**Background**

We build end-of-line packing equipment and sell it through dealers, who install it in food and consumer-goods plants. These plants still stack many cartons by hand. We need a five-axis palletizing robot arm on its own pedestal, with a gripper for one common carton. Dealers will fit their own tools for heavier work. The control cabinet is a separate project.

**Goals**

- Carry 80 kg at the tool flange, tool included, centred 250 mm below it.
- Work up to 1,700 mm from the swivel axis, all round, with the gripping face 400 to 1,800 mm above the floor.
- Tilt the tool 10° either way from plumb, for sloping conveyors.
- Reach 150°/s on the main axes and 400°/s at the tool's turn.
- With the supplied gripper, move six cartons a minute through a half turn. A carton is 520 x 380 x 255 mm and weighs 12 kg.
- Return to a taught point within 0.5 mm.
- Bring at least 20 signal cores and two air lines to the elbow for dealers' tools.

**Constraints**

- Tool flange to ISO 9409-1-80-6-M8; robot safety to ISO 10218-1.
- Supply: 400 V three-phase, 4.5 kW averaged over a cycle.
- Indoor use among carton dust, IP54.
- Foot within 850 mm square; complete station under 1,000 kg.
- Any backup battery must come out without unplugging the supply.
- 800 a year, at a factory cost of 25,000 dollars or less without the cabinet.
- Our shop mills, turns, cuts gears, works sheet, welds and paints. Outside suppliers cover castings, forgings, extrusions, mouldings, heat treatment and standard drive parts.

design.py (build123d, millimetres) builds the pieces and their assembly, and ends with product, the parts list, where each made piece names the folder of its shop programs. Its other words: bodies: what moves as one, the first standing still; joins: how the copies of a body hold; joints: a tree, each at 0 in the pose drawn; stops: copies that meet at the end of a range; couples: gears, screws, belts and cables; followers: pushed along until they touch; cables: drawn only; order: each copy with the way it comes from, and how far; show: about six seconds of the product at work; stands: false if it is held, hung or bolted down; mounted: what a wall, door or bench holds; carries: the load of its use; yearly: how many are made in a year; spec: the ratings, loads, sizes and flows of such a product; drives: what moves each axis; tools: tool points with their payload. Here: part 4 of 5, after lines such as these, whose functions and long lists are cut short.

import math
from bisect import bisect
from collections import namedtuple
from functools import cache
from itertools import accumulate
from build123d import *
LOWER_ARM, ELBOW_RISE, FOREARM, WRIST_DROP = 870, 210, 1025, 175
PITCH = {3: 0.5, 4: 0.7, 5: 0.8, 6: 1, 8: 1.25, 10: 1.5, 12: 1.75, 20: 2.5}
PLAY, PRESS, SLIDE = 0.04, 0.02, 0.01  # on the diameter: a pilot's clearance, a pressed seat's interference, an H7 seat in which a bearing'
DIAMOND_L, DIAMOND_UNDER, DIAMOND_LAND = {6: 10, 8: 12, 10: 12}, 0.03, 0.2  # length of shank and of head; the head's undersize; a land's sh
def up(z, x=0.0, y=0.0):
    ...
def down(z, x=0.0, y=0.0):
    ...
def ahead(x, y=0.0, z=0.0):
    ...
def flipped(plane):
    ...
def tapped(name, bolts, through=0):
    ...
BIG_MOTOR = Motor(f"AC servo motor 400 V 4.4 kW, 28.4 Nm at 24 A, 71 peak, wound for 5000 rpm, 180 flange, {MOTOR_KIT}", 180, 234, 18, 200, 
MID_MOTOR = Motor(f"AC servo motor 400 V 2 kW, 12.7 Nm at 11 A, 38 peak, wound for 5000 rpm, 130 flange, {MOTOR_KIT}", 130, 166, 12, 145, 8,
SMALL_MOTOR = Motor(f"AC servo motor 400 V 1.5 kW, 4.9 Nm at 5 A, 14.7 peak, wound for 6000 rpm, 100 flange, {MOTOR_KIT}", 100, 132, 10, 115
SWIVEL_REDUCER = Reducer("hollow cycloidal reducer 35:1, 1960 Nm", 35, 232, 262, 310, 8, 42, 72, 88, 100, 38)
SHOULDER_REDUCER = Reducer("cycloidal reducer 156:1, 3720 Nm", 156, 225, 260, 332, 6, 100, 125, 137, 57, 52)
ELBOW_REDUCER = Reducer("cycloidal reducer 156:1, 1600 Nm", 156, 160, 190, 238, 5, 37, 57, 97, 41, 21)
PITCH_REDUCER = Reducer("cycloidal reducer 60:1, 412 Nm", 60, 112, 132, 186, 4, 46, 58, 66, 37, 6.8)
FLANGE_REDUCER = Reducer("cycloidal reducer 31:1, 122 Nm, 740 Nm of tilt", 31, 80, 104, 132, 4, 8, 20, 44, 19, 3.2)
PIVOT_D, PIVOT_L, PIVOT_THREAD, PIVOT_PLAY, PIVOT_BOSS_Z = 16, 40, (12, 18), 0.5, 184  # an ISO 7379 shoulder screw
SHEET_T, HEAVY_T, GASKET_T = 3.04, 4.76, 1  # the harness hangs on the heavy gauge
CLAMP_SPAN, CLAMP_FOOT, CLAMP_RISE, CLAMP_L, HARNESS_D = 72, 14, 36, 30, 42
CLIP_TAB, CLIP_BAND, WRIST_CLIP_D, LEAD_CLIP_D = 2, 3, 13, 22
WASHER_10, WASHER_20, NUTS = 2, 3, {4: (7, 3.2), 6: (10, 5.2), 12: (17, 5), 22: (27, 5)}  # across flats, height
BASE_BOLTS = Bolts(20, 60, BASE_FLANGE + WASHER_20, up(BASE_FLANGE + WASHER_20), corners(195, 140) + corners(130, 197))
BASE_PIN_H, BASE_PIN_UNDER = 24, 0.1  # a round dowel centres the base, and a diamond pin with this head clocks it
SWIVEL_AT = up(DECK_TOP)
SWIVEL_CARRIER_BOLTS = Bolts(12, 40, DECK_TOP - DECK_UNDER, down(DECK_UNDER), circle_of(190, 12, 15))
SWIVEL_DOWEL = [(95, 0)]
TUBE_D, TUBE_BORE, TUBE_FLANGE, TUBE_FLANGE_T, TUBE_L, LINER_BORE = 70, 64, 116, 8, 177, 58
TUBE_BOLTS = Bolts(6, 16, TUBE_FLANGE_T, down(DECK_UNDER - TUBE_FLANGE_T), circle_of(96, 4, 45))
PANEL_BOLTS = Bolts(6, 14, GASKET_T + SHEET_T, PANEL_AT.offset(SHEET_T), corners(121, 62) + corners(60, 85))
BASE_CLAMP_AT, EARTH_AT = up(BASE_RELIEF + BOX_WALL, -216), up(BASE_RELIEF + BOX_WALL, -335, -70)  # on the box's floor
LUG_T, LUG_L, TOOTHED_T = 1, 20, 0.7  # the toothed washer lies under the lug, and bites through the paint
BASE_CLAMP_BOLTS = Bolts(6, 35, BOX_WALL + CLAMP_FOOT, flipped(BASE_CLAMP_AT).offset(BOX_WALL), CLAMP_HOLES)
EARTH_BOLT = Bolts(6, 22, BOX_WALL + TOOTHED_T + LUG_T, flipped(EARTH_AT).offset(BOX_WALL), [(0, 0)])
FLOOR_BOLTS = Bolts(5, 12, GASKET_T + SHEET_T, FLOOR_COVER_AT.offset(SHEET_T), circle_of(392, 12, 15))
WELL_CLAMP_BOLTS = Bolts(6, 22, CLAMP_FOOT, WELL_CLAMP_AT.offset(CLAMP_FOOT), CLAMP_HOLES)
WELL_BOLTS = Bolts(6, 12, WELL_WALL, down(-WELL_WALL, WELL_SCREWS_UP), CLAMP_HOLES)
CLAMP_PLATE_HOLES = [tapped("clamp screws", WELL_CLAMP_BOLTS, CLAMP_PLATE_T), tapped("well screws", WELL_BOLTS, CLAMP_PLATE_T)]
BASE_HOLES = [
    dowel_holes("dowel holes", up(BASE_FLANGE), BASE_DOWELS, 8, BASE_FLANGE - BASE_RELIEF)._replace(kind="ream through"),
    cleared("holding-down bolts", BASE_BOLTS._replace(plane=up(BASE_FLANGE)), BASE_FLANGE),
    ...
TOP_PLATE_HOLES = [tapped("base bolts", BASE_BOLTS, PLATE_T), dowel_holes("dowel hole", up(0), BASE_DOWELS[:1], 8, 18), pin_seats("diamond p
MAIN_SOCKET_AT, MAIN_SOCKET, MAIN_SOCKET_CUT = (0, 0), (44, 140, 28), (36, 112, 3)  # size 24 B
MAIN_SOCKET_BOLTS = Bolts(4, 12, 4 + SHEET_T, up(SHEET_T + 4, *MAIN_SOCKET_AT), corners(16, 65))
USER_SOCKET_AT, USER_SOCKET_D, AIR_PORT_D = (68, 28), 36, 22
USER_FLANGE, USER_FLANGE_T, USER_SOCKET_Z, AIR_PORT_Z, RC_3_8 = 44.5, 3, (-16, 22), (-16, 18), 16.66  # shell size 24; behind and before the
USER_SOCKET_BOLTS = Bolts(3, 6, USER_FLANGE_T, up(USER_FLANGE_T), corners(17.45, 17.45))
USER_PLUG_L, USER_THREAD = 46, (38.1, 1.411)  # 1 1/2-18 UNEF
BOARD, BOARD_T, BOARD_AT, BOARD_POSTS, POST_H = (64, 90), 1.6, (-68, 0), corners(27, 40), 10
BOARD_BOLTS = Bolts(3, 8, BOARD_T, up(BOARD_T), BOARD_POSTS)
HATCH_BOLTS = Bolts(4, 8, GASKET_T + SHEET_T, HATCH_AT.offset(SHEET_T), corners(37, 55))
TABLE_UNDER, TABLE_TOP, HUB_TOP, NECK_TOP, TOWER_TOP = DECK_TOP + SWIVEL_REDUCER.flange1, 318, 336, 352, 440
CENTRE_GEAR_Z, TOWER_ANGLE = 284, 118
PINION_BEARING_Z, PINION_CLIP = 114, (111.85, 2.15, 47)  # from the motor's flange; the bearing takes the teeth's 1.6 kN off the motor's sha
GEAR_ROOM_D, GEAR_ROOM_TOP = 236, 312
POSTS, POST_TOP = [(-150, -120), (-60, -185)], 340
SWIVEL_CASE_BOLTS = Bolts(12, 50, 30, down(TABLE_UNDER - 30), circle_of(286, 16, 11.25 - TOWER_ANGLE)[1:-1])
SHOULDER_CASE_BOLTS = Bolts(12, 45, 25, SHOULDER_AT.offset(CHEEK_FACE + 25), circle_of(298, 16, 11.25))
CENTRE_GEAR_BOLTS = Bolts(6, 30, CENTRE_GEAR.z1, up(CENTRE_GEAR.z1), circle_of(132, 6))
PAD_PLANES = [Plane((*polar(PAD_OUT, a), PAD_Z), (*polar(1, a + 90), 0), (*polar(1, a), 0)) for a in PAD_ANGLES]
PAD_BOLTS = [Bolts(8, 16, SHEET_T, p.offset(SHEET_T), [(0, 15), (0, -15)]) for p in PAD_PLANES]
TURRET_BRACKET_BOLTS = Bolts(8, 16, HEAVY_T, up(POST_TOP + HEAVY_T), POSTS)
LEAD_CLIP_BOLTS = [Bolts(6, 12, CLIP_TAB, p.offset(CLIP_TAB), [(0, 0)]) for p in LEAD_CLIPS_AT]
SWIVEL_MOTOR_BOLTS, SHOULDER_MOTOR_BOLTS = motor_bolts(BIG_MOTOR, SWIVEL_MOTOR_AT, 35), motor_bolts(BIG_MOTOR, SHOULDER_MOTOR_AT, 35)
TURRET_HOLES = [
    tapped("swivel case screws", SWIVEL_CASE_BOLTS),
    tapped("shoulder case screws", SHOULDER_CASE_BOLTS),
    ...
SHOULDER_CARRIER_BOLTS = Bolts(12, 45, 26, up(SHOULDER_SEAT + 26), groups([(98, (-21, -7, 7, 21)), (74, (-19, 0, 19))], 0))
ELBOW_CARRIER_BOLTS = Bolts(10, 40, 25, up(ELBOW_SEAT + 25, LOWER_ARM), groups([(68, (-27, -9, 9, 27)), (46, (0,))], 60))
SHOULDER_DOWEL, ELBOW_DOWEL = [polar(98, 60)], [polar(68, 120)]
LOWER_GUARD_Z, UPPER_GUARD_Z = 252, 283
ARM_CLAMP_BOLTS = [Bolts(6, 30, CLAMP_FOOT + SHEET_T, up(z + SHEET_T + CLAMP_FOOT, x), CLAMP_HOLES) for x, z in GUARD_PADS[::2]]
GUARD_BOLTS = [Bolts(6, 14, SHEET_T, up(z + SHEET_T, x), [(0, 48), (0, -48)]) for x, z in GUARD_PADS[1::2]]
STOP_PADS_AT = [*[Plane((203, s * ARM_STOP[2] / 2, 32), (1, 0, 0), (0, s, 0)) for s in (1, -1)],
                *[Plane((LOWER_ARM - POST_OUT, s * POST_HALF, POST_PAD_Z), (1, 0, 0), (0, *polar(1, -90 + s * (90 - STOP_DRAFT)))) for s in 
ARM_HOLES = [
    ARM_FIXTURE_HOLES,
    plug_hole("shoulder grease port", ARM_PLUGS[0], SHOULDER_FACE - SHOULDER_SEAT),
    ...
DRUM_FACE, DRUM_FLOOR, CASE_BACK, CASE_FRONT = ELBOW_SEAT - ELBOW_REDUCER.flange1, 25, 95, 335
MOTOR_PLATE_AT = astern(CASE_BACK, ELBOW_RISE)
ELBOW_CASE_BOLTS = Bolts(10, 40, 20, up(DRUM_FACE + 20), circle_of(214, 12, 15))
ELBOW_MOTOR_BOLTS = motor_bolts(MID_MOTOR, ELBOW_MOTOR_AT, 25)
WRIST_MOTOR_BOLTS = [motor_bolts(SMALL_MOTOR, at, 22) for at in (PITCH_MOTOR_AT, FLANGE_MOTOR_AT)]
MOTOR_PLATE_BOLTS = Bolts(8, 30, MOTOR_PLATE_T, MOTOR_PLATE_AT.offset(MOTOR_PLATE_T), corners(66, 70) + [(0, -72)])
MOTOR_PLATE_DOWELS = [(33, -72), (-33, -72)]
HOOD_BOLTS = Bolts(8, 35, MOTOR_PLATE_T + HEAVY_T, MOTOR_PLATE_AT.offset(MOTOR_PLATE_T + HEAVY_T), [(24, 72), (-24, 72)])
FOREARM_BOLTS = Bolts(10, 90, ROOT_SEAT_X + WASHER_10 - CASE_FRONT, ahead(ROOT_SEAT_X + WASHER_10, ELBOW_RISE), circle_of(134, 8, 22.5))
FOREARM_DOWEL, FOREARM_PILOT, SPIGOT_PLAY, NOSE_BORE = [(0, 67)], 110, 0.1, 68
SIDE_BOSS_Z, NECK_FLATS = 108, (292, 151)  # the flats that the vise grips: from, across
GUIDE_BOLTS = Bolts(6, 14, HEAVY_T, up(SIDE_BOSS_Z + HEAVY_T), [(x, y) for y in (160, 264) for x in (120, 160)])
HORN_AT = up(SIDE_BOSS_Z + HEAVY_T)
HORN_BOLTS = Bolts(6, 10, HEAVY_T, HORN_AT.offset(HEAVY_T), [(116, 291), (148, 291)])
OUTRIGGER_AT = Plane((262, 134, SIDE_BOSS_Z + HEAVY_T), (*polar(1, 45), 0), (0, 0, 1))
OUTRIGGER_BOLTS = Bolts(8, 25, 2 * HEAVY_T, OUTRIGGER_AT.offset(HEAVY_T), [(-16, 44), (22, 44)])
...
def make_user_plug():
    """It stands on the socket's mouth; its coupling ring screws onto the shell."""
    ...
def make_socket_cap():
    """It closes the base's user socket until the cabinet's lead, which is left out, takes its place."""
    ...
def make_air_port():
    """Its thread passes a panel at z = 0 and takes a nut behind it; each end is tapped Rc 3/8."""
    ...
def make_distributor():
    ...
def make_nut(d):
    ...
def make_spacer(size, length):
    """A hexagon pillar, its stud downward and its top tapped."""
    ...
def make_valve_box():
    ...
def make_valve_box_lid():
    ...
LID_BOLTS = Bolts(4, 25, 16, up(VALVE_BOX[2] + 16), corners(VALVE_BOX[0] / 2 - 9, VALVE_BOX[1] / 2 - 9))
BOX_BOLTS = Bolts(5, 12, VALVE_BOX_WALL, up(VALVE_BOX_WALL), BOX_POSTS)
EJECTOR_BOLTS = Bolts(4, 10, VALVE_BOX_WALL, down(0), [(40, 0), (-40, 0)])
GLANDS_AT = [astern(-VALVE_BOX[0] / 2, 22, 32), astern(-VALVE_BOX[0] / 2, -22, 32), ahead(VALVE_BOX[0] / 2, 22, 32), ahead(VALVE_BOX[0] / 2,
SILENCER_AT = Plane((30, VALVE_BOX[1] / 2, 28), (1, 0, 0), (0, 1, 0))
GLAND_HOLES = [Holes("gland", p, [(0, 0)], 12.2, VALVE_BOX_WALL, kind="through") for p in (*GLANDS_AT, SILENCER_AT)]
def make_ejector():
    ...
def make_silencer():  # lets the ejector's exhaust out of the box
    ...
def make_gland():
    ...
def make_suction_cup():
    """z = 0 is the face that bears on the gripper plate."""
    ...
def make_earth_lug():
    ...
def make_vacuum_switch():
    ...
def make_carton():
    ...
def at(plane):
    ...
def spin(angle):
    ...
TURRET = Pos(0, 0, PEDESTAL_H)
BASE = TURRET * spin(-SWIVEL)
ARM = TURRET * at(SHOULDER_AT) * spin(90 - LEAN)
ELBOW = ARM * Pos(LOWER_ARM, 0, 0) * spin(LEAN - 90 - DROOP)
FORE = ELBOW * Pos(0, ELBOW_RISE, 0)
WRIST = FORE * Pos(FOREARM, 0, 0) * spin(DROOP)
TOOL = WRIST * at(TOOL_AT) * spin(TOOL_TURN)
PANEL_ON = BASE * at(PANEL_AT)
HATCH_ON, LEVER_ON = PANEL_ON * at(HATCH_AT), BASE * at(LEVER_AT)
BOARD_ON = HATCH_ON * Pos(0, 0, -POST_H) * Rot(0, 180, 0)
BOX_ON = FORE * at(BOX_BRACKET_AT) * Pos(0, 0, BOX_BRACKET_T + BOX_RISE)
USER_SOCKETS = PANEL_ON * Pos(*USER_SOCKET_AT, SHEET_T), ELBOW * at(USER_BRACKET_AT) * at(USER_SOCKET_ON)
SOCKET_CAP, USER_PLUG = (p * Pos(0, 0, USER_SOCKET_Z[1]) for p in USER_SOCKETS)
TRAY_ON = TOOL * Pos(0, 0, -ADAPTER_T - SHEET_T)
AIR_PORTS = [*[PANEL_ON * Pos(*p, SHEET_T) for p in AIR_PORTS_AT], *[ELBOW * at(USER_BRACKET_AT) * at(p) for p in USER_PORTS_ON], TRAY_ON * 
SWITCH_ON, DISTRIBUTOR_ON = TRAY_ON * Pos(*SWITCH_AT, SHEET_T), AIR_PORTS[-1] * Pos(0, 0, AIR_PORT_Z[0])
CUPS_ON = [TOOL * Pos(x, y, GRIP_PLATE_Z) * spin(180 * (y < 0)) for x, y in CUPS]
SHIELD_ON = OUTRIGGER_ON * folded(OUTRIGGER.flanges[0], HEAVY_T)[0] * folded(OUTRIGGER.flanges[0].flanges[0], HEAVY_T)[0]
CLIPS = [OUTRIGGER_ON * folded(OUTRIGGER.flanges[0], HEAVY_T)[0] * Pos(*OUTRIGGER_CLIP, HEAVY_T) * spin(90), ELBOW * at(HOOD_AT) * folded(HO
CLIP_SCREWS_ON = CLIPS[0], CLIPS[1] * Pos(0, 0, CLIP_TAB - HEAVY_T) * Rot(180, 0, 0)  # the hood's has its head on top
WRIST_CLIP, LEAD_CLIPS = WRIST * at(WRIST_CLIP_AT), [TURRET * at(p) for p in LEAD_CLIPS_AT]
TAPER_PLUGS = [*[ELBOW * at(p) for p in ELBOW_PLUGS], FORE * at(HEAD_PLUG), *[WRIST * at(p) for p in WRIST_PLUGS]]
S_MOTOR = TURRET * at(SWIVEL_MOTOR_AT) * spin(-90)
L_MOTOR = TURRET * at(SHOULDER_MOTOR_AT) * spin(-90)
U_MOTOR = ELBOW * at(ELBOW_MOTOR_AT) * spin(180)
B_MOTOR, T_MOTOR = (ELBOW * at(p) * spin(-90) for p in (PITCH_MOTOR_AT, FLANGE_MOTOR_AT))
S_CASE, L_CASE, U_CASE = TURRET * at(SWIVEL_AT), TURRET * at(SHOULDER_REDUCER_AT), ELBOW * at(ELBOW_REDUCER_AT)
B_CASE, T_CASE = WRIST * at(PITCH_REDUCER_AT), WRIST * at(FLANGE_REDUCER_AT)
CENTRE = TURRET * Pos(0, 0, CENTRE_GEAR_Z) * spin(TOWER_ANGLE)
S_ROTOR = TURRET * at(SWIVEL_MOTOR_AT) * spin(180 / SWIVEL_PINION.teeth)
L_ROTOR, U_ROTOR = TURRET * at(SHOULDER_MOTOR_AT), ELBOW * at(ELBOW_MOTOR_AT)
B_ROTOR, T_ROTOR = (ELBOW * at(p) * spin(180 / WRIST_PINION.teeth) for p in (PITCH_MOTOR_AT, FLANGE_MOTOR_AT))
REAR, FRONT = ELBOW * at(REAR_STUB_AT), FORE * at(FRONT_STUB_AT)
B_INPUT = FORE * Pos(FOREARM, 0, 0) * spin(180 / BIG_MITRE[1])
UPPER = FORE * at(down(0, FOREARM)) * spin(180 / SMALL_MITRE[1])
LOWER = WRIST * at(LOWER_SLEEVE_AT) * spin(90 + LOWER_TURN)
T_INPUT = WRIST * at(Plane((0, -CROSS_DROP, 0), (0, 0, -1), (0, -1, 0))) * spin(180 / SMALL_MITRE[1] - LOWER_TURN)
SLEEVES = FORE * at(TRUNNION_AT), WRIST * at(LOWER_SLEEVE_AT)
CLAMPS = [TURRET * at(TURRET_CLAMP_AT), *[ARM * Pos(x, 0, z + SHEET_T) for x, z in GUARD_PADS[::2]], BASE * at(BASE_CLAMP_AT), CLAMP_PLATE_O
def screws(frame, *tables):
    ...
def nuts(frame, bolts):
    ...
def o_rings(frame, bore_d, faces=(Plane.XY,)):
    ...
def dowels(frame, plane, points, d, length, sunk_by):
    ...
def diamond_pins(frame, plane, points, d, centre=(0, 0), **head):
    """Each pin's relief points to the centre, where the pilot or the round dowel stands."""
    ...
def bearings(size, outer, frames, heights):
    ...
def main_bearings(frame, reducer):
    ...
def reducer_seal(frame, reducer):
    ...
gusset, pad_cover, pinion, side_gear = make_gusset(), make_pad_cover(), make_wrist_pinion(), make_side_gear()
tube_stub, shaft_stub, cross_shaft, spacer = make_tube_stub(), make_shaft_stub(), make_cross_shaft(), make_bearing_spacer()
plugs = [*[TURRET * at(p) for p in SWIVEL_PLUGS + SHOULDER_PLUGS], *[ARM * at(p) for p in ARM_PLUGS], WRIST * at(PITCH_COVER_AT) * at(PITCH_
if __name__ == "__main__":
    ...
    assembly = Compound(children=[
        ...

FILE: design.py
        PANEL_ON * make_connector_panel(),  # Connector panel-1
        *screws(BASE, PANEL_BOLTS),  # Panel screw
        PANEL_ON * Pos(*MAIN_SOCKET_AT, SHEET_T) * make_main_socket(),  # Main socket-1
        *screws(PANEL_ON, MAIN_SOCKET_BOLTS),  # Socket screw
        *nuts(PANEL_ON, MAIN_SOCKET_BOLTS),  # Socket nut
        *[p * make_user_socket() for p in USER_SOCKETS],  # User socket
        *[s for p in USER_SOCKETS for s in screws(p, USER_SOCKET_BOLTS)],  # User socket screw
        SOCKET_CAP * make_socket_cap(),  # Socket cap-1
        USER_PLUG * make_user_plug(),  # User plug-1
        *[p * make_air_port() for p in AIR_PORTS],  # Air port
        *[p * Pos(0, 0, -SHEET_T - NUTS[AIR_PORT_D][1]) * make_nut(AIR_PORT_D) for p in (*AIR_PORTS, SWITCH_ON)],  # Port nut
        *screws(BASE, BASE_CLAMP_BOLTS),  # Base clamp screw
        *nuts(BASE, BASE_CLAMP_BOLTS),  # Nut
        *screws(BASE, EARTH_BOLT),  # Earth screw
        BASE * at(EARTH_AT) * make_ring(6.4, 11, TOOTHED_T),  # Toothed washer-1
        BASE * at(EARTH_AT) * Pos(0, 0, TOOTHED_T) * make_earth_lug(),  # Earth lug-1
        *nuts(BASE, EARTH_BOLT),  # Nut
        HATCH_ON * Pos(0, 0, -GASKET_T) * make_hatch_gasket(),  # Hatch gasket-1
        HATCH_ON * make_cell_hatch(),  # Cell hatch-1
        *screws(PANEL_ON, HATCH_BOLTS),  # Hatch screw
        *[HATCH_ON * Pos(*p) * Rot(180, 0, 0) * make_spacer(3, POST_H) for p in BOARD_POSTS],  # Board post
        BOARD_ON * make_backup_board(),  # Backup board-1
        *screws(BOARD_ON, BOARD_BOLTS),  # Board screw
        # swivel
        S_CASE * make_reducer_case(SWIVEL_REDUCER),  # Swivel reducer case-1
        BASE * at(SWIVEL_AT) * make_reducer_carrier(SWIVEL_REDUCER),  # Swivel reducer carrier-1
        S_CASE * spin(TOWER_ANGLE) * make_reducer_input(SWIVEL_REDUCER),  # Swivel reducer input-1
        *main_bearings(S_CASE, SWIVEL_REDUCER),  # Swivel main bearing
        reducer_seal(S_CASE, SWIVEL_REDUCER),  # Swivel reducer seal-1
        *o_rings(S_CASE, *case_o_rings(SWIVEL_REDUCER)),  # Swivel O-ring
        *diamond_pins(BASE, SWIVEL_AT, SWIVEL_DOWEL, 10),  # Carrier dowel
        *screws(BASE, SWIVEL_CARRIER_BOLTS),  # Swivel carrier screw
        *screws(TURRET, SWIVEL_CASE_BOLTS),  # Swivel case screw
        CENTRE * make_centre_gear(),  # Centre gear-1
        *screws(CENTRE, CENTRE_GEAR_BOLTS),  # Centre gear screw
        *bearings("6818", False, [TURRET], [GEAR_ROOM_TOP]),  # Centre bearing inner
        *bearings("6818", True, [TURRET], [GEAR_ROOM_TOP]),  # Centre bearing outer
        TURRET * Pos(0, 0, 328) * make_lip_seal(TUBE_D, 90, 10),  # Cable tube seal-1
        TURRET * make_turret(),  # Turret-1
        TURRET * Pos(0, 0, NECK_TOP) * make_neck_seal(),  # Neck seal-1
        S_ROTOR * make_swivel_pinion(),  # Swivel pinion-1
        *screws(S_ROTOR, SWIVEL_PINION_BOLT),  # Swivel pinion screw

        *bearings("6910", False, [S_ROTOR], [PINION_BEARING_Z]),  # Pinion bearing inner
        *bearings("6910", True, [S_ROTOR], [PINION_BEARING_Z]),  # Pinion bearing outer
        S_ROTOR * Pos(0, 0, PINION_BEARING_Z - 2) * make_circlip(PINION_CLIP[2], 56, 2),  # Pinion circlip-1
        *[m * make_motor_stator(BIG_MOTOR) for m in (S_MOTOR, L_MOTOR)],  # Big motor stator
        *[m * make_motor_rotor(BIG_MOTOR) for m in (S_ROTOR, L_ROTOR)],  # Big motor rotor
        *[m * make_motor_brake(BIG_MOTOR) for m in (S_MOTOR, L_MOTOR)],  # Big motor brake
        *[m * make_motor_encoder(BIG_MOTOR) for m in (S_MOTOR, L_MOTOR)],  # Big motor encoder
        *[o for m in (S_MOTOR, L_MOTOR) for o in o_rings(m, O_RINGS[BIG_MOTOR])],  # Big motor O-ring
        *screws(TURRET, SWIVEL_MOTOR_BOLTS, SHOULDER_MOTOR_BOLTS),  # Big motor screw
        *[TURRET * at(p) * pad_cover for p in PAD_PLANES],  # Pad cover
        *screws(TURRET, *PAD_BOLTS, TURRET_BRACKET_BOLTS),  # Turret screw
        TURRET * Pos(0, 0, POST_TOP) * make_turret_bracket(),  # Turret bracket-1
        *screws(TURRET, TURRET_CLAMP_BOLTS),  # Turret clamp screw
        *nuts(TURRET, TURRET_CLAMP_BOLTS),  # Nut
        *[p * make_harness_clamp() for p in CLAMPS],  # Harness clamp
        *[p * make_clip(LEAD_CLIP_D, LEAD_CLIP_BOLTS[0].size) for p in LEAD_CLIPS],  # Lead clip
        *screws(TURRET, *LEAD_CLIP_BOLTS),  # Lead clip screw
        *[p * make_grease_plug() for p in plugs],  # Grease plug
        *[p * make_taper_plug() for p in TAPER_PLUGS],  # Taper plug
        # shoulder and lower arm
        L_CASE * make_reducer_case(SHOULDER_REDUCER),  # Shoulder reducer case-1
        ARM * at(CARRIER_ON_ARM[0]) * make_reducer_carrier(SHOULDER_REDUCER),  # Shoulder reducer carrier-1
        L_CASE * make_reducer_input(SHOULDER_REDUCER),  # Shoulder reducer input-1
        *main_bearings(L_CASE, SHOULDER_REDUCER),  # Shoulder main bearing
        reducer_seal(L_CASE, SHOULDER_REDUCER),  # Shoulder reducer seal-1
        *o_rings(L_CASE, *case_o_rings(SHOULDER_REDUCER)),  # Shoulder O-ring
        *screws(TURRET, SHOULDER_CASE_BOLTS),  # Shoulder case screw
        *diamond_pins(ARM, CARRIER_ON_ARM[0], SHOULDER_DOWEL, 10),  # Carrier dowel
        ARM * make_lower_arm(),  # Lower arm-1
        *screws(ARM, SHOULDER_CARRIER_BOLTS),  # Shoulder carrier screw
        *[ARM * at(p) * make_stop_pad() for p in STOP_PADS_AT],  # Stop pad
        ARM * Pos(0, 0, LOWER_GUARD_Z) * make_lower_guard(),  # Lower guard-1
        ARM * Pos(0, 0, UPPER_GUARD_Z) * make_upper_guard(),  # Upper guard-1
        *screws(ARM, *GUARD_BOLTS),  # Guard screw
        *screws(ARM, *ARM_CLAMP_BOLTS),  # Arm clamp screw
        # elbow
        U_CASE * make_reducer_case(ELBOW_REDUCER),  # Elbow reducer case-1
        ARM * at(CARRIER_ON_ARM[1]) * make_reducer_carrier(ELBOW_REDUCER),  # Elbow reducer carrier-1
        U_CASE * make_reducer_input(ELBOW_REDUCER),  # Elbow reducer input-1
        *main_bearings(U_CASE, ELBOW_REDUCER),  # Elbow main bearing
        reducer_seal(U_CASE, ELBOW_REDUCER),  # Elbow reducer seal-1
        *o_rings(U_CASE, *case_o_rings(ELBOW_REDUCER)),  # Elbow O-ring
        *diamond_pins(ARM, CARRIER_ON_ARM[1], ELBOW_DOWEL, 10),  # Carrier dowel
        *screws(ARM, ELBOW_CARRIER_BOLTS),  # Elbow carrier screw
        *screws(ELBOW, ELBOW_CASE_BOLTS),  # Elbow case screw
        ELBOW * make_elbow_housing(),  # Elbow housing-1
        U_MOTOR * make_motor_stator(MID_MOTOR),  # Elbow motor stator-1
        U_ROTOR * make_motor_rotor(MID_MOTOR),  # Elbow motor rotor-1
        U_MOTOR * make_motor_brake(MID_MOTOR),  # Elbow motor brake-1
        U_MOTOR * make_motor_encoder(MID_MOTOR),  # Elbow motor encoder-1
        *o_rings(U_MOTOR, O_RINGS[MID_MOTOR]),  # Elbow motor O-ring
        *screws(ELBOW, ELBOW_MOTOR_BOLTS),  # Elbow motor screw
        *dowels(ELBOW, MOTOR_PLATE_AT, MOTOR_PLATE_DOWELS[:1], 6, 20, 10),  # Housing dowel
        *diamond_pins(ELBOW, MOTOR_PLATE_AT, MOTOR_PLATE_DOWELS[1:], 6, MOTOR_PLATE_DOWELS[0]),  # Motor plate dowel
        ELBOW * at(MOTOR_PLATE_AT) * make_motor_plate(),  # Motor plate-1
        *screws(ELBOW, MOTOR_PLATE_BOLTS),  # Motor plate screw
        *screws(ELBOW, HOOD_BOLTS),  # Hood screw
        *[m * make_motor_stator(SMALL_MOTOR) for m in (B_MOTOR, T_MOTOR)],  # Wrist motor stator
        *[m * make_motor_rotor(SMALL_MOTOR) for m in (B_ROTOR, T_ROTOR)],  # Wrist motor rotor
        *[m * make_motor_brake(SMALL_MOTOR) for m in (B_MOTOR, T_MOTOR)],  # Wrist motor brake
        *[m * make_motor_encoder(SMALL_MOTOR) for m in (B_MOTOR, T_MOTOR)],  # Wrist motor encoder
        *screws(ELBOW, *WRIST_MOTOR_BOLTS),  # Wrist motor screw
        *o_rings(ELBOW * at(MOTOR_PLATE_AT), WRIST_O_RING, SPIGOT_ENDS),  # Wrist motor O-ring
        B_ROTOR * Pos(0, 0, SMALL_MOTOR.collar) * pinion,  # Wrist pinion-1
        T_ROTOR * Pos(0, 0, SMALL_MOTOR.reach) * Rot(180, 0, 0) * pinion,  # Wrist pinion-2
        *[m * Pos(0, 0, SMALL_MOTOR.reach) * make_ring(*END_WASHER) for m in (B_ROTOR, T_ROTOR)],  # End washer
        *[ELBOW * at(RETAINER_BOLTS.plane) * Pos(*p, -END_WASHER[2]) * make_ring(*END_WASHER) for p in RETAINER_BOLTS.points],  # End washer
        *screws(ELBOW, RETAINER_BOLTS),  # Retainer screw
        *[s for m in (B_ROTOR, T_ROTOR) for s in screws(m, WRIST_PINION_BOLT)],  # Pinion screw
        ELBOW * Pos(0, 0, SIDE_BOSS_Z) * make_elbow_guide(),  # Elbow guide-1
        ELBOW * at(OUTRIGGER_AT) * make_outrigger(),  # Outrigger-1
        ELBOW * at(HORN_AT) * make_guide_horn(),  # Guide horn-1
        *screws(ELBOW, HORN_BOLTS),  # Horn screw
        SHIELD_ON * Pos(0, 0, HEAVY_T) * make_shield_pad(),  # Shield pad-1
        *screws(SHIELD_ON, SHIELD_BOLTS),  # Shield screw
        ELBOW * at(HOOD_AT) * make_harness_hood(),  # Harness hood-1
        ELBOW * at(USER_BRACKET_AT) * make_user_bracket(),  # User bracket-1
        *screws(ELBOW, GUIDE_BOLTS, USER_BRACKET_BOLTS),  # Bracket screw
        *screws(ELBOW, OUTRIGGER_BOLTS),  # Outrigger screw
        *[p * make_clip(HARNESS_D, CLIP_BOLT.size) for p in CLIPS],  # Harness clip
        *[s for p in CLIP_SCREWS_ON for s in screws(p, CLIP_BOLT)],  # Clip screw
        *[n for p in CLIP_SCREWS_ON for n in nuts(p, CLIP_BOLT)],  # Nut
        # the two shafts through the forearm; copy 1 is at the elbow, copy 2 at the wrist
        REAR * make_tube_wheel(),  # Tube wheel-1
        REAR * make_shaft_wheel(),  # Shaft wheel-1
        *[f * tube_stub for f in (REAR, FRONT)],  # Tube stub
        *[f * shaft_stub for f in (REAR, FRONT)],  # Shaft stub
        *bearings("6909", False, (REAR, FRONT), STUB_BEARINGS),  # Tube bearing inner
        *bearings("6909", True, (REAR, FRONT), STUB_BEARINGS),  # Tube bearing outer
        *bearings("6902", False, (REAR, FRONT), INNER_BEARINGS),  # Small bearing inner
        *bearings("6902", True, (REAR, FRONT), INNER_BEARINGS),  # Small bearing outer
        *[f * Pos(0, 0, STUB_CLIP[0]) * make_circlip(STUB_CLIP[2], 50, 1.75) for f in (REAR, FRONT)],  # Tube circlip
        *[f * Pos(0, 0, INNER_CLIP[0]) * make_circlip(24.6, INNER_CLIP[2], 1.2) for f in (REAR, FRONT)],  # Bore circlip
        *[f * Pos(0, 0, INNER_BEARINGS[0] - 1) * make_circlip(SHAFT_CLIP[2], 18.4, 1) for f in (REAR, FRONT)],  # Shaft circlip
        *[f * make_key(28, *STUB_KEY) for f in (REAR, FRONT)],  # Stub key
        *[f * make_key(12, *SHAFT_KEY) for f in (REAR, FRONT, UPPER, LOWER)],  # Shaft key
        REAR * make_drive_tube(),  # Drive tube-1
        REAR * make_drive_shaft(),  # Drive shaft-1
        *dowels(ELBOW, ahead(CASE_FRONT, ELBOW_RISE), FOREARM_DOWEL, 6, 20, 10),  # Housing dowel
        FORE * make_forearm(),  # Forearm-1
        *[FORE * at(ROOT_SEATS.plane) * Pos(*p) * make_ring(10.5, 20, WASHER_10) for p in ROOT_SEATS.points],  # Forearm washer
        *screws(ELBOW, FOREARM_BOLTS),  # Forearm screw
        FORE * at(ahead(FOREARM + RELIEF_END)) * make_ring(0, NOSE_RELIEF + 0.3, NOSE_CAP_T),  # Nose cap-1
        *[FORE * at(p.offset(-NECK_SUNK)) * make_set_screw(5, 10) for p in NECK_SIDES],  # Bearing set screw
        *diamond_pins(FORE, PITCH_AT, PITCH_DOWEL, 8),  # Short dowel
        # wrist
        *[f * make_mitre_gear(BIG_MITRE) for f in (FRONT, B_INPUT)],  # Pitch mitre gear
        *[f * make_mitre_gear(SMALL_MITRE) for f in (FRONT, UPPER, LOWER, T_INPUT)],  # Flange mitre gear
        B_CASE * make_reducer_case(PITCH_REDUCER),  # Pitch reducer case-1
        FORE * at(PITCH_AT) * make_reducer_carrier(PITCH_REDUCER),  # Pitch reducer carrier-1
        B_INPUT * Pos(0, 0, HEAD_HALF) * make_reducer_input(PITCH_REDUCER),  # Pitch reducer input-1
        *main_bearings(B_CASE, PITCH_REDUCER),  # Pitch main bearing
        reducer_seal(B_CASE, PITCH_REDUCER),  # Pitch reducer seal-1
        *o_rings(B_CASE, *case_o_rings(PITCH_REDUCER)),  # Pitch O-ring
        *screws(FORE, PITCH_CARRIER_BOLTS),  # Pitch carrier screw
        WRIST * make_wrist_body(),  # Wrist body-1
        WRIST * at(PITCH_COVER_AT) * make_pitch_cover(),  # Pitch cover-1
        *screws(WRIST, PITCH_CASE_BOLTS),  # Pitch case screw
        SLEEVES[0] * make_bearing_sleeve(),  # Bearing sleeve-1
        *screws(SLEEVES[0], SLEEVE_BOLTS),  # Sleeve screw
        SLEEVES[1] * make_lower_sleeve(),  # Lower sleeve-1
        *screws(SLEEVES[1], LOWER_SLEEVE_BOLTS),  # Lower sleeve screw
        *[f * cross_shaft for f in (UPPER, LOWER)],  # Cross shaft
        *bearings("6902", False, (UPPER, LOWER), CROSS_BEARINGS),  # Small bearing inner
        *bearings("6902", True, (UPPER, LOWER), CROSS_BEARINGS),  # Small bearing outer
        *[f * spacer for f in (UPPER, LOWER)],  # Bearing spacer
        *[f * Pos(0, 0, INNER_BEARINGS[0] - CROSS_BEARINGS[0]) * spacer for f in (REAR, FRONT)],  # Bearing spacer
        *[f * make_key(12, *SIDE_KEY) for f in (UPPER, LOWER)],  # Side key
        *[f * side_gear for f in (UPPER, LOWER)],  # Side gear
        *[f * Pos(0, 0, SIDE_GEAR.z1) * make_ring(5.3, 20, END_WASHER[2]) for f in (UPPER, LOWER)],  # Side washer
        *[s for f in (UPPER, LOWER) for s in screws(f, SIDE_GEAR_BOLT)],  # Side gear screw
        *bearings("6813", False, SLEEVES[:1], [SUPPORT_Z]),  # Support bearing inner
        *bearings("6813", True, SLEEVES[:1], [SUPPORT_Z]),  # Support bearing outer
        SLEEVES[0] * Pos(0, 0, SEAL_Z[1]) * Rot(180, 0, 0) * make_lip_seal(SEAL_TRACK, 85 + 2 * PRESS, SEAL_Z[1] - SEAL_Z[0]),  # Trunnion seal-1
        WRIST * Pos(0, 0, SIDE_OUT - GASKET_T) * make_side_gasket(),  # Side gasket-1
        WRIST * at(SIDE_COVER_AT) * make_side_cover(),  # Side cover-1
        *screws(WRIST, COVER_ONLY_BOLTS),  # Side cover screw
        WRIST_CLIP * make_clip(WRIST_CLIP_D, WRIST_CLIP_BOLT.size),  # Wrist clip-1
        *screws(WRIST, WRIST_CLIP_BOLT),  # Wrist clip screw
        T_CASE * make_reducer_case(FLANGE_REDUCER),  # Flange reducer case-1
        TOOL * at(CARRIER_ON_FLANGE) * make_reducer_carrier(FLANGE_REDUCER),  # Flange reducer carrier-1
        T_INPUT * at(down(WRIST_DROP - CROSS_DROP - FLANGE_T + 2)) * make_reducer_input(FLANGE_REDUCER),  # Flange reducer input-1
        *main_bearings(T_CASE, FLANGE_REDUCER),  # Flange main bearing
        reducer_seal(T_CASE, FLANGE_REDUCER),  # Flange reducer seal-1
        *o_rings(T_CASE, *case_o_rings(FLANGE_REDUCER)),  # Flange O-ring
        *screws(WRIST, FLANGE_CASE_BOLTS),  # Flange case screw
        TOOL * make_tool_flange(),  # Tool flange-1
        *o_rings(TOOL * at(CARRIER_ON_FLANGE), FLANGE_O_RING, [down(0)]),  # Tool flange O-ring
        *dowels(TOOL, CARRIER_ON_FLANGE, FLANGE_DOWEL, 6, 20, 10),  # Housing dowel
        *screws(TOOL, FLANGE_BOLTS),  # Tool flange screw
        # valve box and gripper
        FORE * at(BOX_BRACKET_AT) * make_box_bracket(),  # Box bracket-1
        *screws(FORE, BOX_BRACKET_BOLTS),  # Box bracket screw
        *[BOX_ON * Pos(*p, -BOX_RISE) * make_spacer(5, BOX_RISE) for p in BOX_POSTS],  # Box spacer
        BOX_ON * make_valve_box(),  # Valve box-1
        *screws(BOX_ON, BOX_BOLTS),  # Box screw
        BOX_ON * make_ejector(),  # Ejector-1
        *screws(BOX_ON, EJECTOR_BOLTS),  # Ejector screw
        *[BOX_ON * at(p) * make_gland() for p in GLANDS_AT],  # Gland
        BOX_ON * at(SILENCER_AT) * make_silencer(),  # Silencer-1
        *[BOX_ON * at(flipped(h.plane).offset(VALVE_BOX_WALL)) * make_nut(12) for h in GLAND_HOLES],  # Gland nut
        BOX_ON * make_valve_box_lid(),  # Valve box lid-1
        *screws(BOX_ON, LID_BOLTS),  # Lid screw
        *diamond_pins(TOOL, up(0), TOOL_DOWEL, 8),  # Short dowel
        *diamond_pins(TOOL, down(-ADAPTER_T), [(x, -y) for x, y in GRIPPER_DOWEL], 8),  # Short dowel
        TOOL * make_gripper_adapter(),  # Gripper adapter-1
        TRAY_ON * make_gripper_tray(),  # Gripper tray-1
        TOOL * Pos(0, 0, GRIP_PLATE_Z) * make_gripper_plate(),  # Gripper plate-1
        *screws(TOOL, TOOL_BOLTS),  # Tool screw
        *screws(TOOL, GRIPPER_BOLTS),  # Gripper screw
        *screws(TRAY_ON, TRAY_BOLTS),  # Tray screw
        *[p * make_suction_cup() for p in CUPS_ON],  # Suction cup
        DISTRIBUTOR_ON * make_distributor(),  # Distributor-1
        SWITCH_ON * make_vacuum_switch(),  # Vacuum switch-1
        TOOL * Pos(0, 0, CUP_Z) * make_carton(),  # Carton-1
    ])


# ------------------------------------------------------------------ product
BLUE, BLACK, STEEL, ZINC = "#1446b4 paint", "black paint", "steel", "zinc steel"
IRON, CAST_ALU, GEAR_STEEL, MILD = "ductile iron", "aluminium A356", "case-hardening steel 16MnCr5", "mild steel S235"
STRONG = "structural steel S355"
MADE = {
    "Foot plate": (MILD, BLACK), "Column": (MILD, BLACK), "Gusset": (MILD, BLACK), "Top plate": (MILD, BLACK),
    "Base": (IRON, BLUE), "Cable tube": ("steel C45", "blackened steel"), "Panel gasket": ("rubber NBR", "black rubber"), "Connector panel": (MILD, BLUE), "Backup board": ("FR4", "green plastic"),
    "Turret": (IRON, BLUE), "Centre gear": (GEAR_STEEL, STEEL), "Swivel pinion": (GEAR_STEEL, STEEL), "Pad cover": (MILD, BLACK), "Turret bracket": (STRONG, BLACK),
    "Lower arm": (IRON, BLUE), "Lower guard": (MILD, BLACK), "Upper guard": (MILD, BLACK),
    "Elbow housing": (CAST_ALU, BLUE), "Motor plate": ("aluminium 6061-T6", BLUE), "Elbow guide": (STRONG, BLACK), "Outrigger": (STRONG, BLACK), "Harness hood": (STRONG, BLUE), "User bracket": (MILD, BLUE),
    "Wrist pinion": (GEAR_STEEL, STEEL), "Tube wheel": (GEAR_STEEL, STEEL), "Shaft wheel": (GEAR_STEEL, STEEL), "Side gear": (GEAR_STEEL, STEEL),
    "Tube stub": ("alloy steel 42CrMo4", STEEL), "Shaft stub": ("alloy steel 42CrMo4", STEEL), "Cross shaft": ("alloy steel 42CrMo4", STEEL), "Bearing sleeve": ("steel C45", STEEL),
    "Drive tube": ("alloy steel 42CrMo4", STEEL), "Drive shaft": ("alloy steel 42CrMo4", STEEL), "Bearing spacer": ("steel C45", STEEL),
    "Forearm": (CAST_ALU, BLUE), "Wrist body": (CAST_ALU, BLUE), "Pitch cover": ("aluminium 6061-T6", BLUE), "Side cover": ("aluminium 5052-H32", BLUE), "Side gasket": ("rubber NBR", "black rubber"), "Tool flange": ("steel C45", "blackened steel"),
    "Box bracket": (MILD, BLACK), "Gripper adapter": ("aluminium 6061-T6", BLACK), "Gripper tray": ("aluminium 5052-H32", BLACK), "Gripper plate": ("aluminium 6061-T6", "aluminium"),
    "Lower sleeve": ("steel C45", STEEL), "Stop lever": (STRONG, BLUE), "Tube liner": ("acetal (POM)", "black plastic"),
    "Floor cover": (MILD, BLUE), "Floor gasket": ("rubber NBR", "black rubber"), "Cell hatch": (MILD, BLUE), "Hatch gasket": ("rubber NBR", "black rubber"),
    "Guide horn": (STRONG, BLACK), "Shield pad": ("acetal (POM)", "black plastic"),
    "Harness well": (MILD, BLUE), "Well floor": (MILD, BLUE), "Clamp plate": (MILD, BLACK),
}


def threads(*tables):
    return [{"male": False, "d": h.tap, "pitch": h.pitch, "from": list(h.plane.from_local_coords((*p, 0))), "to": list(h.plane.from_local_coords((*p, -h.tap_depth)))} for h in tables if h.tap for p in h.points]


def thread(male, d, pitch, z0, z1):
    return {"male": male, "d": d, "pitch": pitch, "from": [0, 0, z0], "to": [0, 0, z1]}


def unit(name, grams, finish=STEEL, material="steel", **more):
    return {"bought": name, "grams": grams, "finish": finish, "material": material, **more}


def cap_screws(finish, tables):
    return {name: {"bought": f"ISO4762 M{b.size}x{b.length}", "finish": finish} for name, b in tables.items()}


def motor_pieces(name, motor):
    end = threads(tapped("shaft end", MOTOR_END_BOLTS[motor])) if motor in MOTOR_END_BOLTS else []
    return {f"{name} {part}": unit(motor.name, round(1000 * share * motor.kg), finish, threads=end * (part == "rotor"))
            for part, share, finish in (("stator", 0.56, BLACK), ("rotor", 0.26, STEEL), ("brake", 0.15, BLACK), ("encoder", 0.03, "black plastic"))}


def reducer_pieces(name, reducer):
    grams = lambda share: round(1000 * share * reducer.kg)
    return {f"{name} reducer case": unit(reducer.name, grams(0.28), BLUE), f"{name} reducer carrier": unit(reducer.name, grams(0.64), threads=threads(*CARRIER_HOLES[reducer])),
            f"{name} reducer input": unit(reducer.name, grams(0.04), threads=threads(*INPUT_HOLES) * (reducer is SWIVEL_REDUCER)), f"{name} main bearing": unit(reducer.name, grams(0.018)),
            f"{name} reducer seal": unit(reducer.name, grams(0.004), "black rubber"), f"{name} O-ring": {"bought": f"ORING {case_o_rings(reducer)[0]}x{O_CORD}"}}


def bearing_pieces(name, size):
    d, outer, width, grams = BEARINGS[size]
    bought = "BEARING 6902" if size == "6902" else f"deep groove ball bearing {size}-2RS, {d} x {outer} x {width}"
    return {f"{name} inner": unit(bought, round(0.35 * grams)), f"{name} outer": unit(bought, round(0.65 * grams))}


PIECES = {
    **{name: {"folder": name.lower().replace(" ", "_"), "material": material, "finish": finish} for name, (material, finish) in MADE.items()},
    **motor_pieces("Big motor", BIG_MOTOR), **motor_pieces("Elbow motor", MID_MOTOR), **motor_pieces("Wrist motor", SMALL_MOTOR),
    **reducer_pieces("Swivel", SWIVEL_REDUCER), **reducer_pieces("Shoulder", SHOULDER_REDUCER), **reducer_pieces("Elbow", ELBOW_REDUCER), **reducer_pieces("Pitch", PITCH_REDUCER), **reducer_pieces("Flange", FLANGE_REDUCER),
    **bearing_pieces("Centre bearing", "6818"), **bearing_pieces("Tube bearing", "6909"), **bearing_pieces("Small bearing", "6902"), **bearing_pieces("Support bearing", "6813"), **bearing_pieces("Pinion bearing", "6910"),
    **cap_screws("blackened steel", {
        "Base bolt": BASE_BOLTS, "Cable tube screw": TUBE_BOLTS, "Swivel carrier screw": SWIVEL_CARRIER_BOLTS, "Centre gear screw": CENTRE_GEAR_BOLTS,
        "Swivel pinion screw": SWIVEL_PINION_BOLT, "Big motor screw": SWIVEL_MOTOR_BOLTS, "Turret screw": TURRET_BRACKET_BOLTS,
        "Elbow motor screw": ELBOW_MOTOR_BOLTS, "Motor plate screw": MOTOR_PLATE_BOLTS, "Wrist motor screw": WRIST_MOTOR_BOLTS[0],
        "Pinion screw": WRIST_PINION_BOLT, "Pitch carrier screw": PITCH_CARRIER_BOLTS, "Sleeve screw": SLEEVE_BOLTS, "Side gear screw": SIDE_GEAR_BOLT,
        "Flange case screw": FLANGE_CASE_BOLTS, "Tool flange screw": FLANGE_BOLTS, "Tool screw": TOOL_BOLTS,
        "Hood screw": HOOD_BOLTS, "Retainer screw": RETAINER_BOLTS, "Tray screw": TRAY_BOLTS, "Wrist clip screw": WRIST_CLIP_BOLT, "Lower sleeve screw": LOWER_SLEEVE_BOLTS, "Gripper screw": GRIPPER_BOLTS}),

    **cap_screws(BLUE, {  # painted over with the arm
        "Shoulder case screw": SHOULDER_CASE_BOLTS, "Elbow case screw": ELBOW_CASE_BOLTS, "Forearm screw": FOREARM_BOLTS, "Pitch case screw": PITCH_CASE_BOLTS, "Side cover screw": SIDE_COVER_BOLTS,
        "Swivel case screw": SWIVEL_CASE_BOLTS, "Shoulder carrier screw": SHOULDER_CARRIER_BOLTS, "Elbow carrier screw": ELBOW_CARRIER_BOLTS}),
    **cap_screws(ZINC, {
        "Panel screw": PANEL_BOLTS, "Socket screw": MAIN_SOCKET_BOLTS, "Board screw": BOARD_BOLTS, "Turret clamp screw": TURRET_CLAMP_BOLTS, "Guard screw": GUARD_BOLTS[0], "Arm clamp screw": ARM_CLAMP_BOLTS[0],
        "Bracket screw": GUIDE_BOLTS, "Outrigger screw": OUTRIGGER_BOLTS, "Box bracket screw": BOX_BRACKET_BOLTS, "Box screw": BOX_BOLTS, "Ejector screw": EJECTOR_BOLTS, "Lid screw": LID_BOLTS,
        "User socket screw": USER_SOCKET_BOLTS, "Base clamp screw": BASE_CLAMP_BOLTS, "Earth screw": EARTH_BOLT, "Clip screw": CLIP_BOLT, "Lead clip screw": LEAD_CLIP_BOLTS[0],
        "Floor cover screw": FLOOR_BOLTS, "Hatch screw": HATCH_BOLTS, "Horn screw": HORN_BOLTS, "Shield screw": SHIELD_BOLTS, "Well clamp screw": WELL_CLAMP_BOLTS, "Well screw, thread lock": WELL_BOLTS}),
    "Nut": {"bought": "ISO4032 M6"}, "Socket nut": {"bought": "ISO4032 M4"}, "Forearm washer": {"bought": "ISO7089 M10", "finish": BLUE}, "Bearing set screw": {"bought": "ISO4026 M5x10"},
    "Base washer": {"bought": "ISO7089 M20"}, "Base dowel": {"bought": "ISO2338 8x40"}, "Housing dowel": {"bought": "ISO2338 6x20"},
    **{name: unit(f"hardened diamond locating pin, shank {d} p6 x {DIAMOND_L[d]}, head {d - DIAMOND_UNDER:g} x {DIAMOND_L[d]}", grams)
       for name, d, grams in (("Carrier dowel", 10, 12), ("Short dowel", 8, 7), ("Motor plate dowel", 6, 3))},
    "Base diamond pin": unit(f"hardened diamond locating pin, shank 8 p6 x {DIAMOND_L[8]}, head {8 - BASE_PIN_UNDER:g} x {BASE_PIN_H}", 10),
    "End washer": unit("large washer, 6.4 x 24 x 2", 7), "Side washer": unit("shaft end washer, 5.3 x 20 x 2", 5),
    "Stub key": unit("parallel key DIN 6885 A 5 x 5 x 12", 2), "Shaft key": unit("parallel key DIN 6885 A 4 x 4 x 10", 1), "Side key": unit("parallel key DIN 6885 A 4 x 4 x 12", 1),
    **{name: unit(size, grams, "blackened steel", "spring steel", flexible=True) for name, size, grams in (("Tube circlip", "circlip DIN 471 45 x 1.75", 7), ("Bore circlip", "circlip DIN 472 28 x 1.2", 2), ("Shaft circlip", "circlip DIN 471 15 x 1", 1),
                                                                                                          ("Pinion circlip", "circlip DIN 471 50 x 2", 10))},
    "Pitch mitre gear": unit("hardened mitre gear, module 2, 30 teeth, bore 28 with keyway", 170), "Flange mitre gear": unit("hardened mitre gear, module 2, 18 teeth, bore 12 with keyway", 45),
    "Cable tube seal": unit("lip seal DIN 3760 70 x 90 x 10 NBR", 35, "black rubber", "rubber NBR"), "Trunnion seal": unit("lip seal DIN 3760 70 x 85 x 7 NBR", 20, "black rubber", "rubber NBR"),
    "Nose cap": unit("sealing end cap 72 x 9 NBR", 30, BLUE, "rubber NBR"),
    "Neck seal": unit("split cable press seal for a bore of 74, with holes of 42, 14, 14, 7 and 7", 45, "black rubber", "rubber NBR"),
    **{name: {"bought": f"ORING {d}x{O_CORD}"} for name, d in (("Big motor O-ring", O_RINGS[BIG_MOTOR]), ("Elbow motor O-ring", O_RINGS[MID_MOTOR]), ("Wrist motor O-ring", WRIST_O_RING), ("Tool flange O-ring", FLANGE_O_RING))},
    "Pivot screw": unit("shoulder screw ISO 7379 16 x 40, M12", 110, "blackened steel", threads=[thread(True, PIVOT_THREAD[0], PITCH[12], 0, -PIVOT_THREAD[1])]),
    "Grease plug": unit("screw plug DIN 908 M10 x 1 with sealing ring", 8, ZINC, threads=[thread(True, 10, 1, 0, -8)]),
    "Taper plug": unit("taper plug DIN 906 M10 x 1", 4, ZINC, threads=[thread(True, 10, 1, -3, -11)]),
    "Stop pad": unit("urethane buffer 25 x 9 with M6 stud", 14, "black rubber", threads=[thread(True, 6, 1, 0, -12)]),
    "Harness clamp": unit("conduit saddle clamp for 42 mm", 130, "aluminium", "aluminium"),
    "Harness clip": unit("rubber-lined loop clip DIN 3016, 42 x 16", 30, ZINC), "Lead clip": unit("rubber-lined loop clip DIN 3016, 22 x 16", 15, ZINC),
    "Wrist clip": unit("rubber-lined loop clip DIN 3016, 13 x 16", 10, ZINC),
    "Earth lug": unit("ring terminal M6 for 6 mm2", 2, "copper", "copper"), "Toothed washer": unit("toothed lock washer DIN 6797 A 6.4", 0.4, ZINC, "spring steel"),
    "Main socket": unit("modular heavy-duty socket, size 24 B, 690 V, with 70 A and 40 A power inserts and signal inserts", 480, "grey paint", "aluminium"),
    "User socket": unit("flange socket JL05-2A24-28S, 24 poles, 250 V 10 A", 90, "aluminium", "aluminium", threads=[thread(True, *USER_THREAD, USER_SOCKET_Z[1], 7)]),
    "User plug": unit("straight plug MS3106 24-28P with cord grip, 24 poles, 250 V 10 A", 110, "aluminium", "aluminium", threads=[thread(False, *USER_THREAD, -12, 0)]),
    "Socket cap": unit("dust cap for shell size 24", 16, "aluminium", "aluminium", threads=[thread(False, *USER_THREAD, -12, 0)]),
    "Air port": unit("bulkhead air fitting Rc 3/8, M22 x 1.5", 60, "brass", "brass", threads=[thread(True, AIR_PORT_D, 1.5, 0, AIR_PORT_Z[0]), thread(False, RC_3_8, 1.337, AIR_PORT_Z[0], AIR_PORT_Z[0] + 11)]),
    "Distributor": unit("push-in distributor R 3/8 to five hoses of 6", 45, "aluminium", "aluminium", threads=[thread(True, RC_3_8, 1.337, 0, 9)]),
    "Silencer": unit("bulkhead silencer M12 x 1.5 for a hose of 8", 14, "brass", "brass", threads=[thread(True, 12, 1.5, 0, -8)]),
    "Gland nut": unit("lock nut M12 x 1.5", 1, "grey plastic", "PA6", threads=[thread(False, 12, 1.5, 0, NUTS[12][1])]),
    "Port nut": unit("lock nut M22 x 1.5", 9, ZINC, threads=[thread(False, AIR_PORT_D, 1.5, 0, 5)]),
    **{name: unit(f"hexagon spacer M{d} x {length}, male and female", grams, ZINC, threads=[thread(True, d, PITCH[d], 0, -d), thread(False, d, PITCH[d], length, length - 2.5 * d)])
       for name, d, length, grams in (("Board post", 3, POST_H, 2), ("Box spacer", 5, BOX_RISE, 18))},
    "Valve box": unit("polycarbonate enclosure 210 x 110 x 80, IP66, base", 330, "light grey plastic", "PC", threads=threads(tapped("lid", LID_BOLTS))),
    "Valve box lid": unit("polycarbonate enclosure 210 x 110 x 80, IP66, lid with its gasket", 190, "light grey plastic", "PC"),
    "Ejector": unit("vacuum ejector 60 l/min, -85 kPa, with filter, check valve, normally open supply valve and blow-off valve, 24 V 2 W", 620, "aluminium", "aluminium", threads=threads(tapped("screws", EJECTOR_BOLTS))),
    "Gland": {"bought": "GLAND M12", "finish": "grey plastic"},
    "Suction cup": unit("suction cup 50 on a sprung stem, M12", 140, "black rubber", threads=[thread(True, 12, PITCH[12], 0, CUP_STUD)]),
    "Vacuum switch": unit("vacuum switch 24 V with bulkhead port M22 x 1.5", 95, "black plastic", "PA6", threads=[thread(True, AIR_PORT_D, 1.5, 0, -16)]),
    "Carton": unit("corrugated carton 520 x 380 x 255, filled", 12000, "#d2a880 paint", "card", prop=True),
}
for name, tables in {"Top plate": TOP_PLATE_HOLES, "Base": BASE_HOLES, "Connector panel": PANEL_HOLES, "Turret": TURRET_HOLES, "Lower arm": ARM_HOLES, "Elbow housing": ELBOW_HOLES,
                     "Motor plate": MOTOR_PLATE_HOLES, "Forearm": FOREARM_HOLES, "Wrist body": WRIST_HOLES, "Pitch cover": PITCH_COVER_HOLES, "Cross shaft": CROSS_SHAFT_HOLES, "Tool flange": TOOL_FLANGE_HOLES,
                     "Box bracket": BOX_BRACKET_HOLES, "User bracket": USER_BRACKET_HOLES, "Cell hatch": HATCH_HOLES, "Gripper adapter": ADAPTER_HOLES, "Gripper plate": GRIP_PLATE_HOLES,
                     "Elbow guide": GUIDE_HOLES, "Shield pad": SHIELD_PAD_HOLES, "Clamp plate": CLAMP_PLATE_HOLES}.items():
    PIECES[name]["threads"] = threads(*tables)


def c(name, first=1, last=0):
    """The copies first to last of a piece."""
    return [f"{name}-{k}" for k in range(first, max(first, last) + 1)]


def each(name, *tables):
    return c(name, 1, sum(len(b.points) for b in tables))


def one(*names):
    return [f"{name}-1" for name in names]


def motor_case(name, k):
    return [f"{name} {part}-{k}" for part in ("stator", "brake", "encoder")]


def reducer_case(name):
    return one(f"{name} reducer case", f"{name} reducer seal") + c(f"{name} main bearing", 1, 2)


def sealed_case(name):
    return reducer_case(name) + c(f"{name} O-ring", 1, 1 + (name == "Pitch"))


def whole_reducer(name):
    return reducer_case(name) + one(f"{name} reducer carrier", f"{name} reducer input")


def cross_shaft_body(k):
    return [f"{name}-{k}" for name in ("Cross shaft", "Bearing spacer", "Side key", "Side gear", "Side washer", "Side gear screw")] + c("Shaft key", k + 2) + c("Flange mitre gear", k + 1) + c("Small bearing inner", 2 * k + 3, 2 * k + 4)


BODIES = {
    "base": one("Foot plate"),
    "stop lever": one("Stop lever"),
    "turret": [*one("Turret", "Centre bearing outer", "Pinion bearing outer", "Cable tube seal", "Neck seal", "Turret bracket", "Harness clamp"), *sealed_case("Swivel"), *sealed_case("Shoulder"), *motor_case("Big motor", 1), *motor_case("Big motor", 2),
               *c("Big motor O-ring", 1, 2), *c("Big motor screw", 1, 8), *each("Swivel case screw", SWIVEL_CASE_BOLTS), *each("Shoulder case screw", SHOULDER_CASE_BOLTS), *c("Pad cover", 1, 2), *c("Turret screw", 1, 6),
               *c("Turret clamp screw", 1, 2), *c("Nut", 4, 5), *c("Grease plug", 1, 4), *c("Lead clip", 1, 2), *c("Lead clip screw", 1, 2)],
    "centre gear": one("Centre gear", "Swivel reducer input", "Centre bearing inner") + each("Centre gear screw", CENTRE_GEAR_BOLTS),
    "swivel rotor": one("Big motor rotor", "Swivel pinion", "Swivel pinion screw", "Pinion bearing inner", "Pinion circlip"),
    "shoulder rotor": ["Big motor rotor-2", "Shoulder reducer input-1"],
    "lower arm": [*one("Lower arm", "Shoulder reducer carrier", "Elbow reducer carrier", "Lower guard", "Upper guard"), *c("Carrier dowel", 2, 3), *each("Shoulder carrier screw", SHOULDER_CARRIER_BOLTS),
                  *each("Elbow carrier screw", ELBOW_CARRIER_BOLTS), *c("Stop pad", 1, 4), *c("Guard screw", 1, 4), *c("Arm clamp screw", 1, 4), *c("Harness clamp", 2, 3), *c("Grease plug", 5, 6)],
    "forearm": [*one("Elbow housing", "Motor plate", "Elbow motor O-ring", "Elbow guide", "Outrigger", "Harness hood", "User bracket", "Forearm", "Nose cap", "Pitch reducer carrier", "Bearing sleeve", "Support bearing inner",
                     "Box bracket", "Valve box", "Valve box lid", "Ejector"), *sealed_case("Elbow"), *motor_case("Elbow motor", 1), *motor_case("Wrist motor", 1), *motor_case("Wrist motor", 2),
                *each("Elbow case screw", ELBOW_CASE_BOLTS), *c("Elbow motor screw", 1, 4), *c("Housing dowel", 1, 2), *c("Motor plate dowel"), *c("Motor plate screw", 1, 5), *c("Hood screw", 1, 2), *c("Wrist motor screw", 1, 8), *c("Bracket screw", 1, 7), *c("Outrigger screw", 1, 2),
                *c("User socket", 2), *c("User plug"), *c("User socket screw", 5, 8), *c("Air port", 3, 4), *c("Port nut", 3, 4), *c("Tube bearing outer", 1, 4), *each("Forearm screw", FOREARM_BOLTS), *each("Pitch carrier screw", PITCH_CARRIER_BOLTS),
                *c("Sleeve screw", 1, 4), *c("Small bearing outer", 5, 6), *c("Box bracket screw", 1, 4), *c("Box spacer", 1, 4), *c("Box screw", 1, 4), *c("Ejector screw", 1, 2), *c("Gland", 1, 4), *c("Lid screw", 1, 4),
                *c("End washer", 3, 4), *c("Retainer screw", 1, 2), *c("Taper plug", 1, 4), *c("Harness clip", 1, 2), *c("Clip screw", 1, 2), *c("Nut", 6, 7), *c("Bearing set screw", 1, 2), *c("Short dowel"),
                *c("Silencer"), *c("Gland nut", 1, 5), *c("Wrist motor O-ring", 1, 2), *each("Forearm washer", FOREARM_BOLTS), *one("Guide horn", "Shield pad"), *each("Horn screw", HORN_BOLTS), *each("Shield screw", SHIELD_BOLTS)],
    "elbow rotor": one("Elbow motor rotor", "Elbow reducer input"),
    **{f"{name} rotor": [f"{part}-{k}" for part in ("Wrist motor rotor", "Wrist pinion", "End washer", "Pinion screw")] for name, k in (("pitch", 1), ("flange", 2))},
    "drive tube": [*one("Drive tube", "Tube wheel", "Pitch mitre gear"), *[n for name in ("Tube stub", "Tube circlip", "Bore circlip", "Stub key") for n in c(name, 1, 2)], *c("Tube bearing inner", 1, 4), *c("Small bearing outer", 1, 4)],
    "drive shaft": [*one("Drive shaft", "Shaft wheel", "Flange mitre gear"), *[n for name in ("Shaft stub", "Shaft circlip", "Shaft key") for n in c(name, 1, 2)], *c("Small bearing inner", 1, 4), *c("Bearing spacer", 3, 4)],
    "pitch input": ["Pitch mitre gear-2", "Pitch reducer input-1"],
    "upper cross shaft": cross_shaft_body(1), "lower cross shaft": cross_shaft_body(2),
    "wrist": [*one("Wrist body", "Pitch cover", "Support bearing outer", "Trunnion seal", "Side gasket", "Side cover", "Wrist clip", "Wrist clip screw"), *c("Taper plug", 5, 8), *sealed_case("Pitch"), *sealed_case("Flange"), *each("Pitch case screw", PITCH_CASE_BOLTS), *c("Grease plug", 7),
              *c("Lower sleeve"), *c("Lower sleeve screw", 1, 4), *c("Small bearing outer", 7, 8), *each("Side cover screw", COVER_ONLY_BOLTS), *each("Flange case screw", FLANGE_CASE_BOLTS)],
    "flange input": ["Flange mitre gear-4", "Flange reducer input-1"],
    "tool": [*one("Tool flange", "Flange reducer carrier", "Distributor", "Gripper adapter", "Gripper tray", "Gripper plate", "Vacuum switch", "Carton"), *each("Tool flange screw", FLANGE_BOLTS), *each("Tool screw", TOOL_BOLTS),
             *c("Suction cup", 1, 4), *c("Air port", 5), *c("Port nut", 5, 6), *c("Short dowel", 2, 3), *c("Tray screw", 1, 4),
             *c("Tool flange O-ring"), *c("Housing dowel", 3), *each("Gripper screw", GRIPPER_BOLTS)],
}


def point(frame, *p):
    return list((frame * Pos(*p)).position) if p else list(frame.position)


def way(frame, direction=(0, 0, 1)):
    return list((frame * Pos(*direction)).position - frame.position)


def hinge(name, on, moves, frame, sign=1, travel=None, posed=0):
    joint = {"name": name, "type": "hinge", "on": on, "moves": moves, "at": point(frame), "axis": way(frame, (0, 0, sign))}
    return {**joint, "range": [travel[0] - posed, travel[1] - posed]} if travel else joint


def shaft(name, on, frame):
    return hinge(name, on, name, frame)
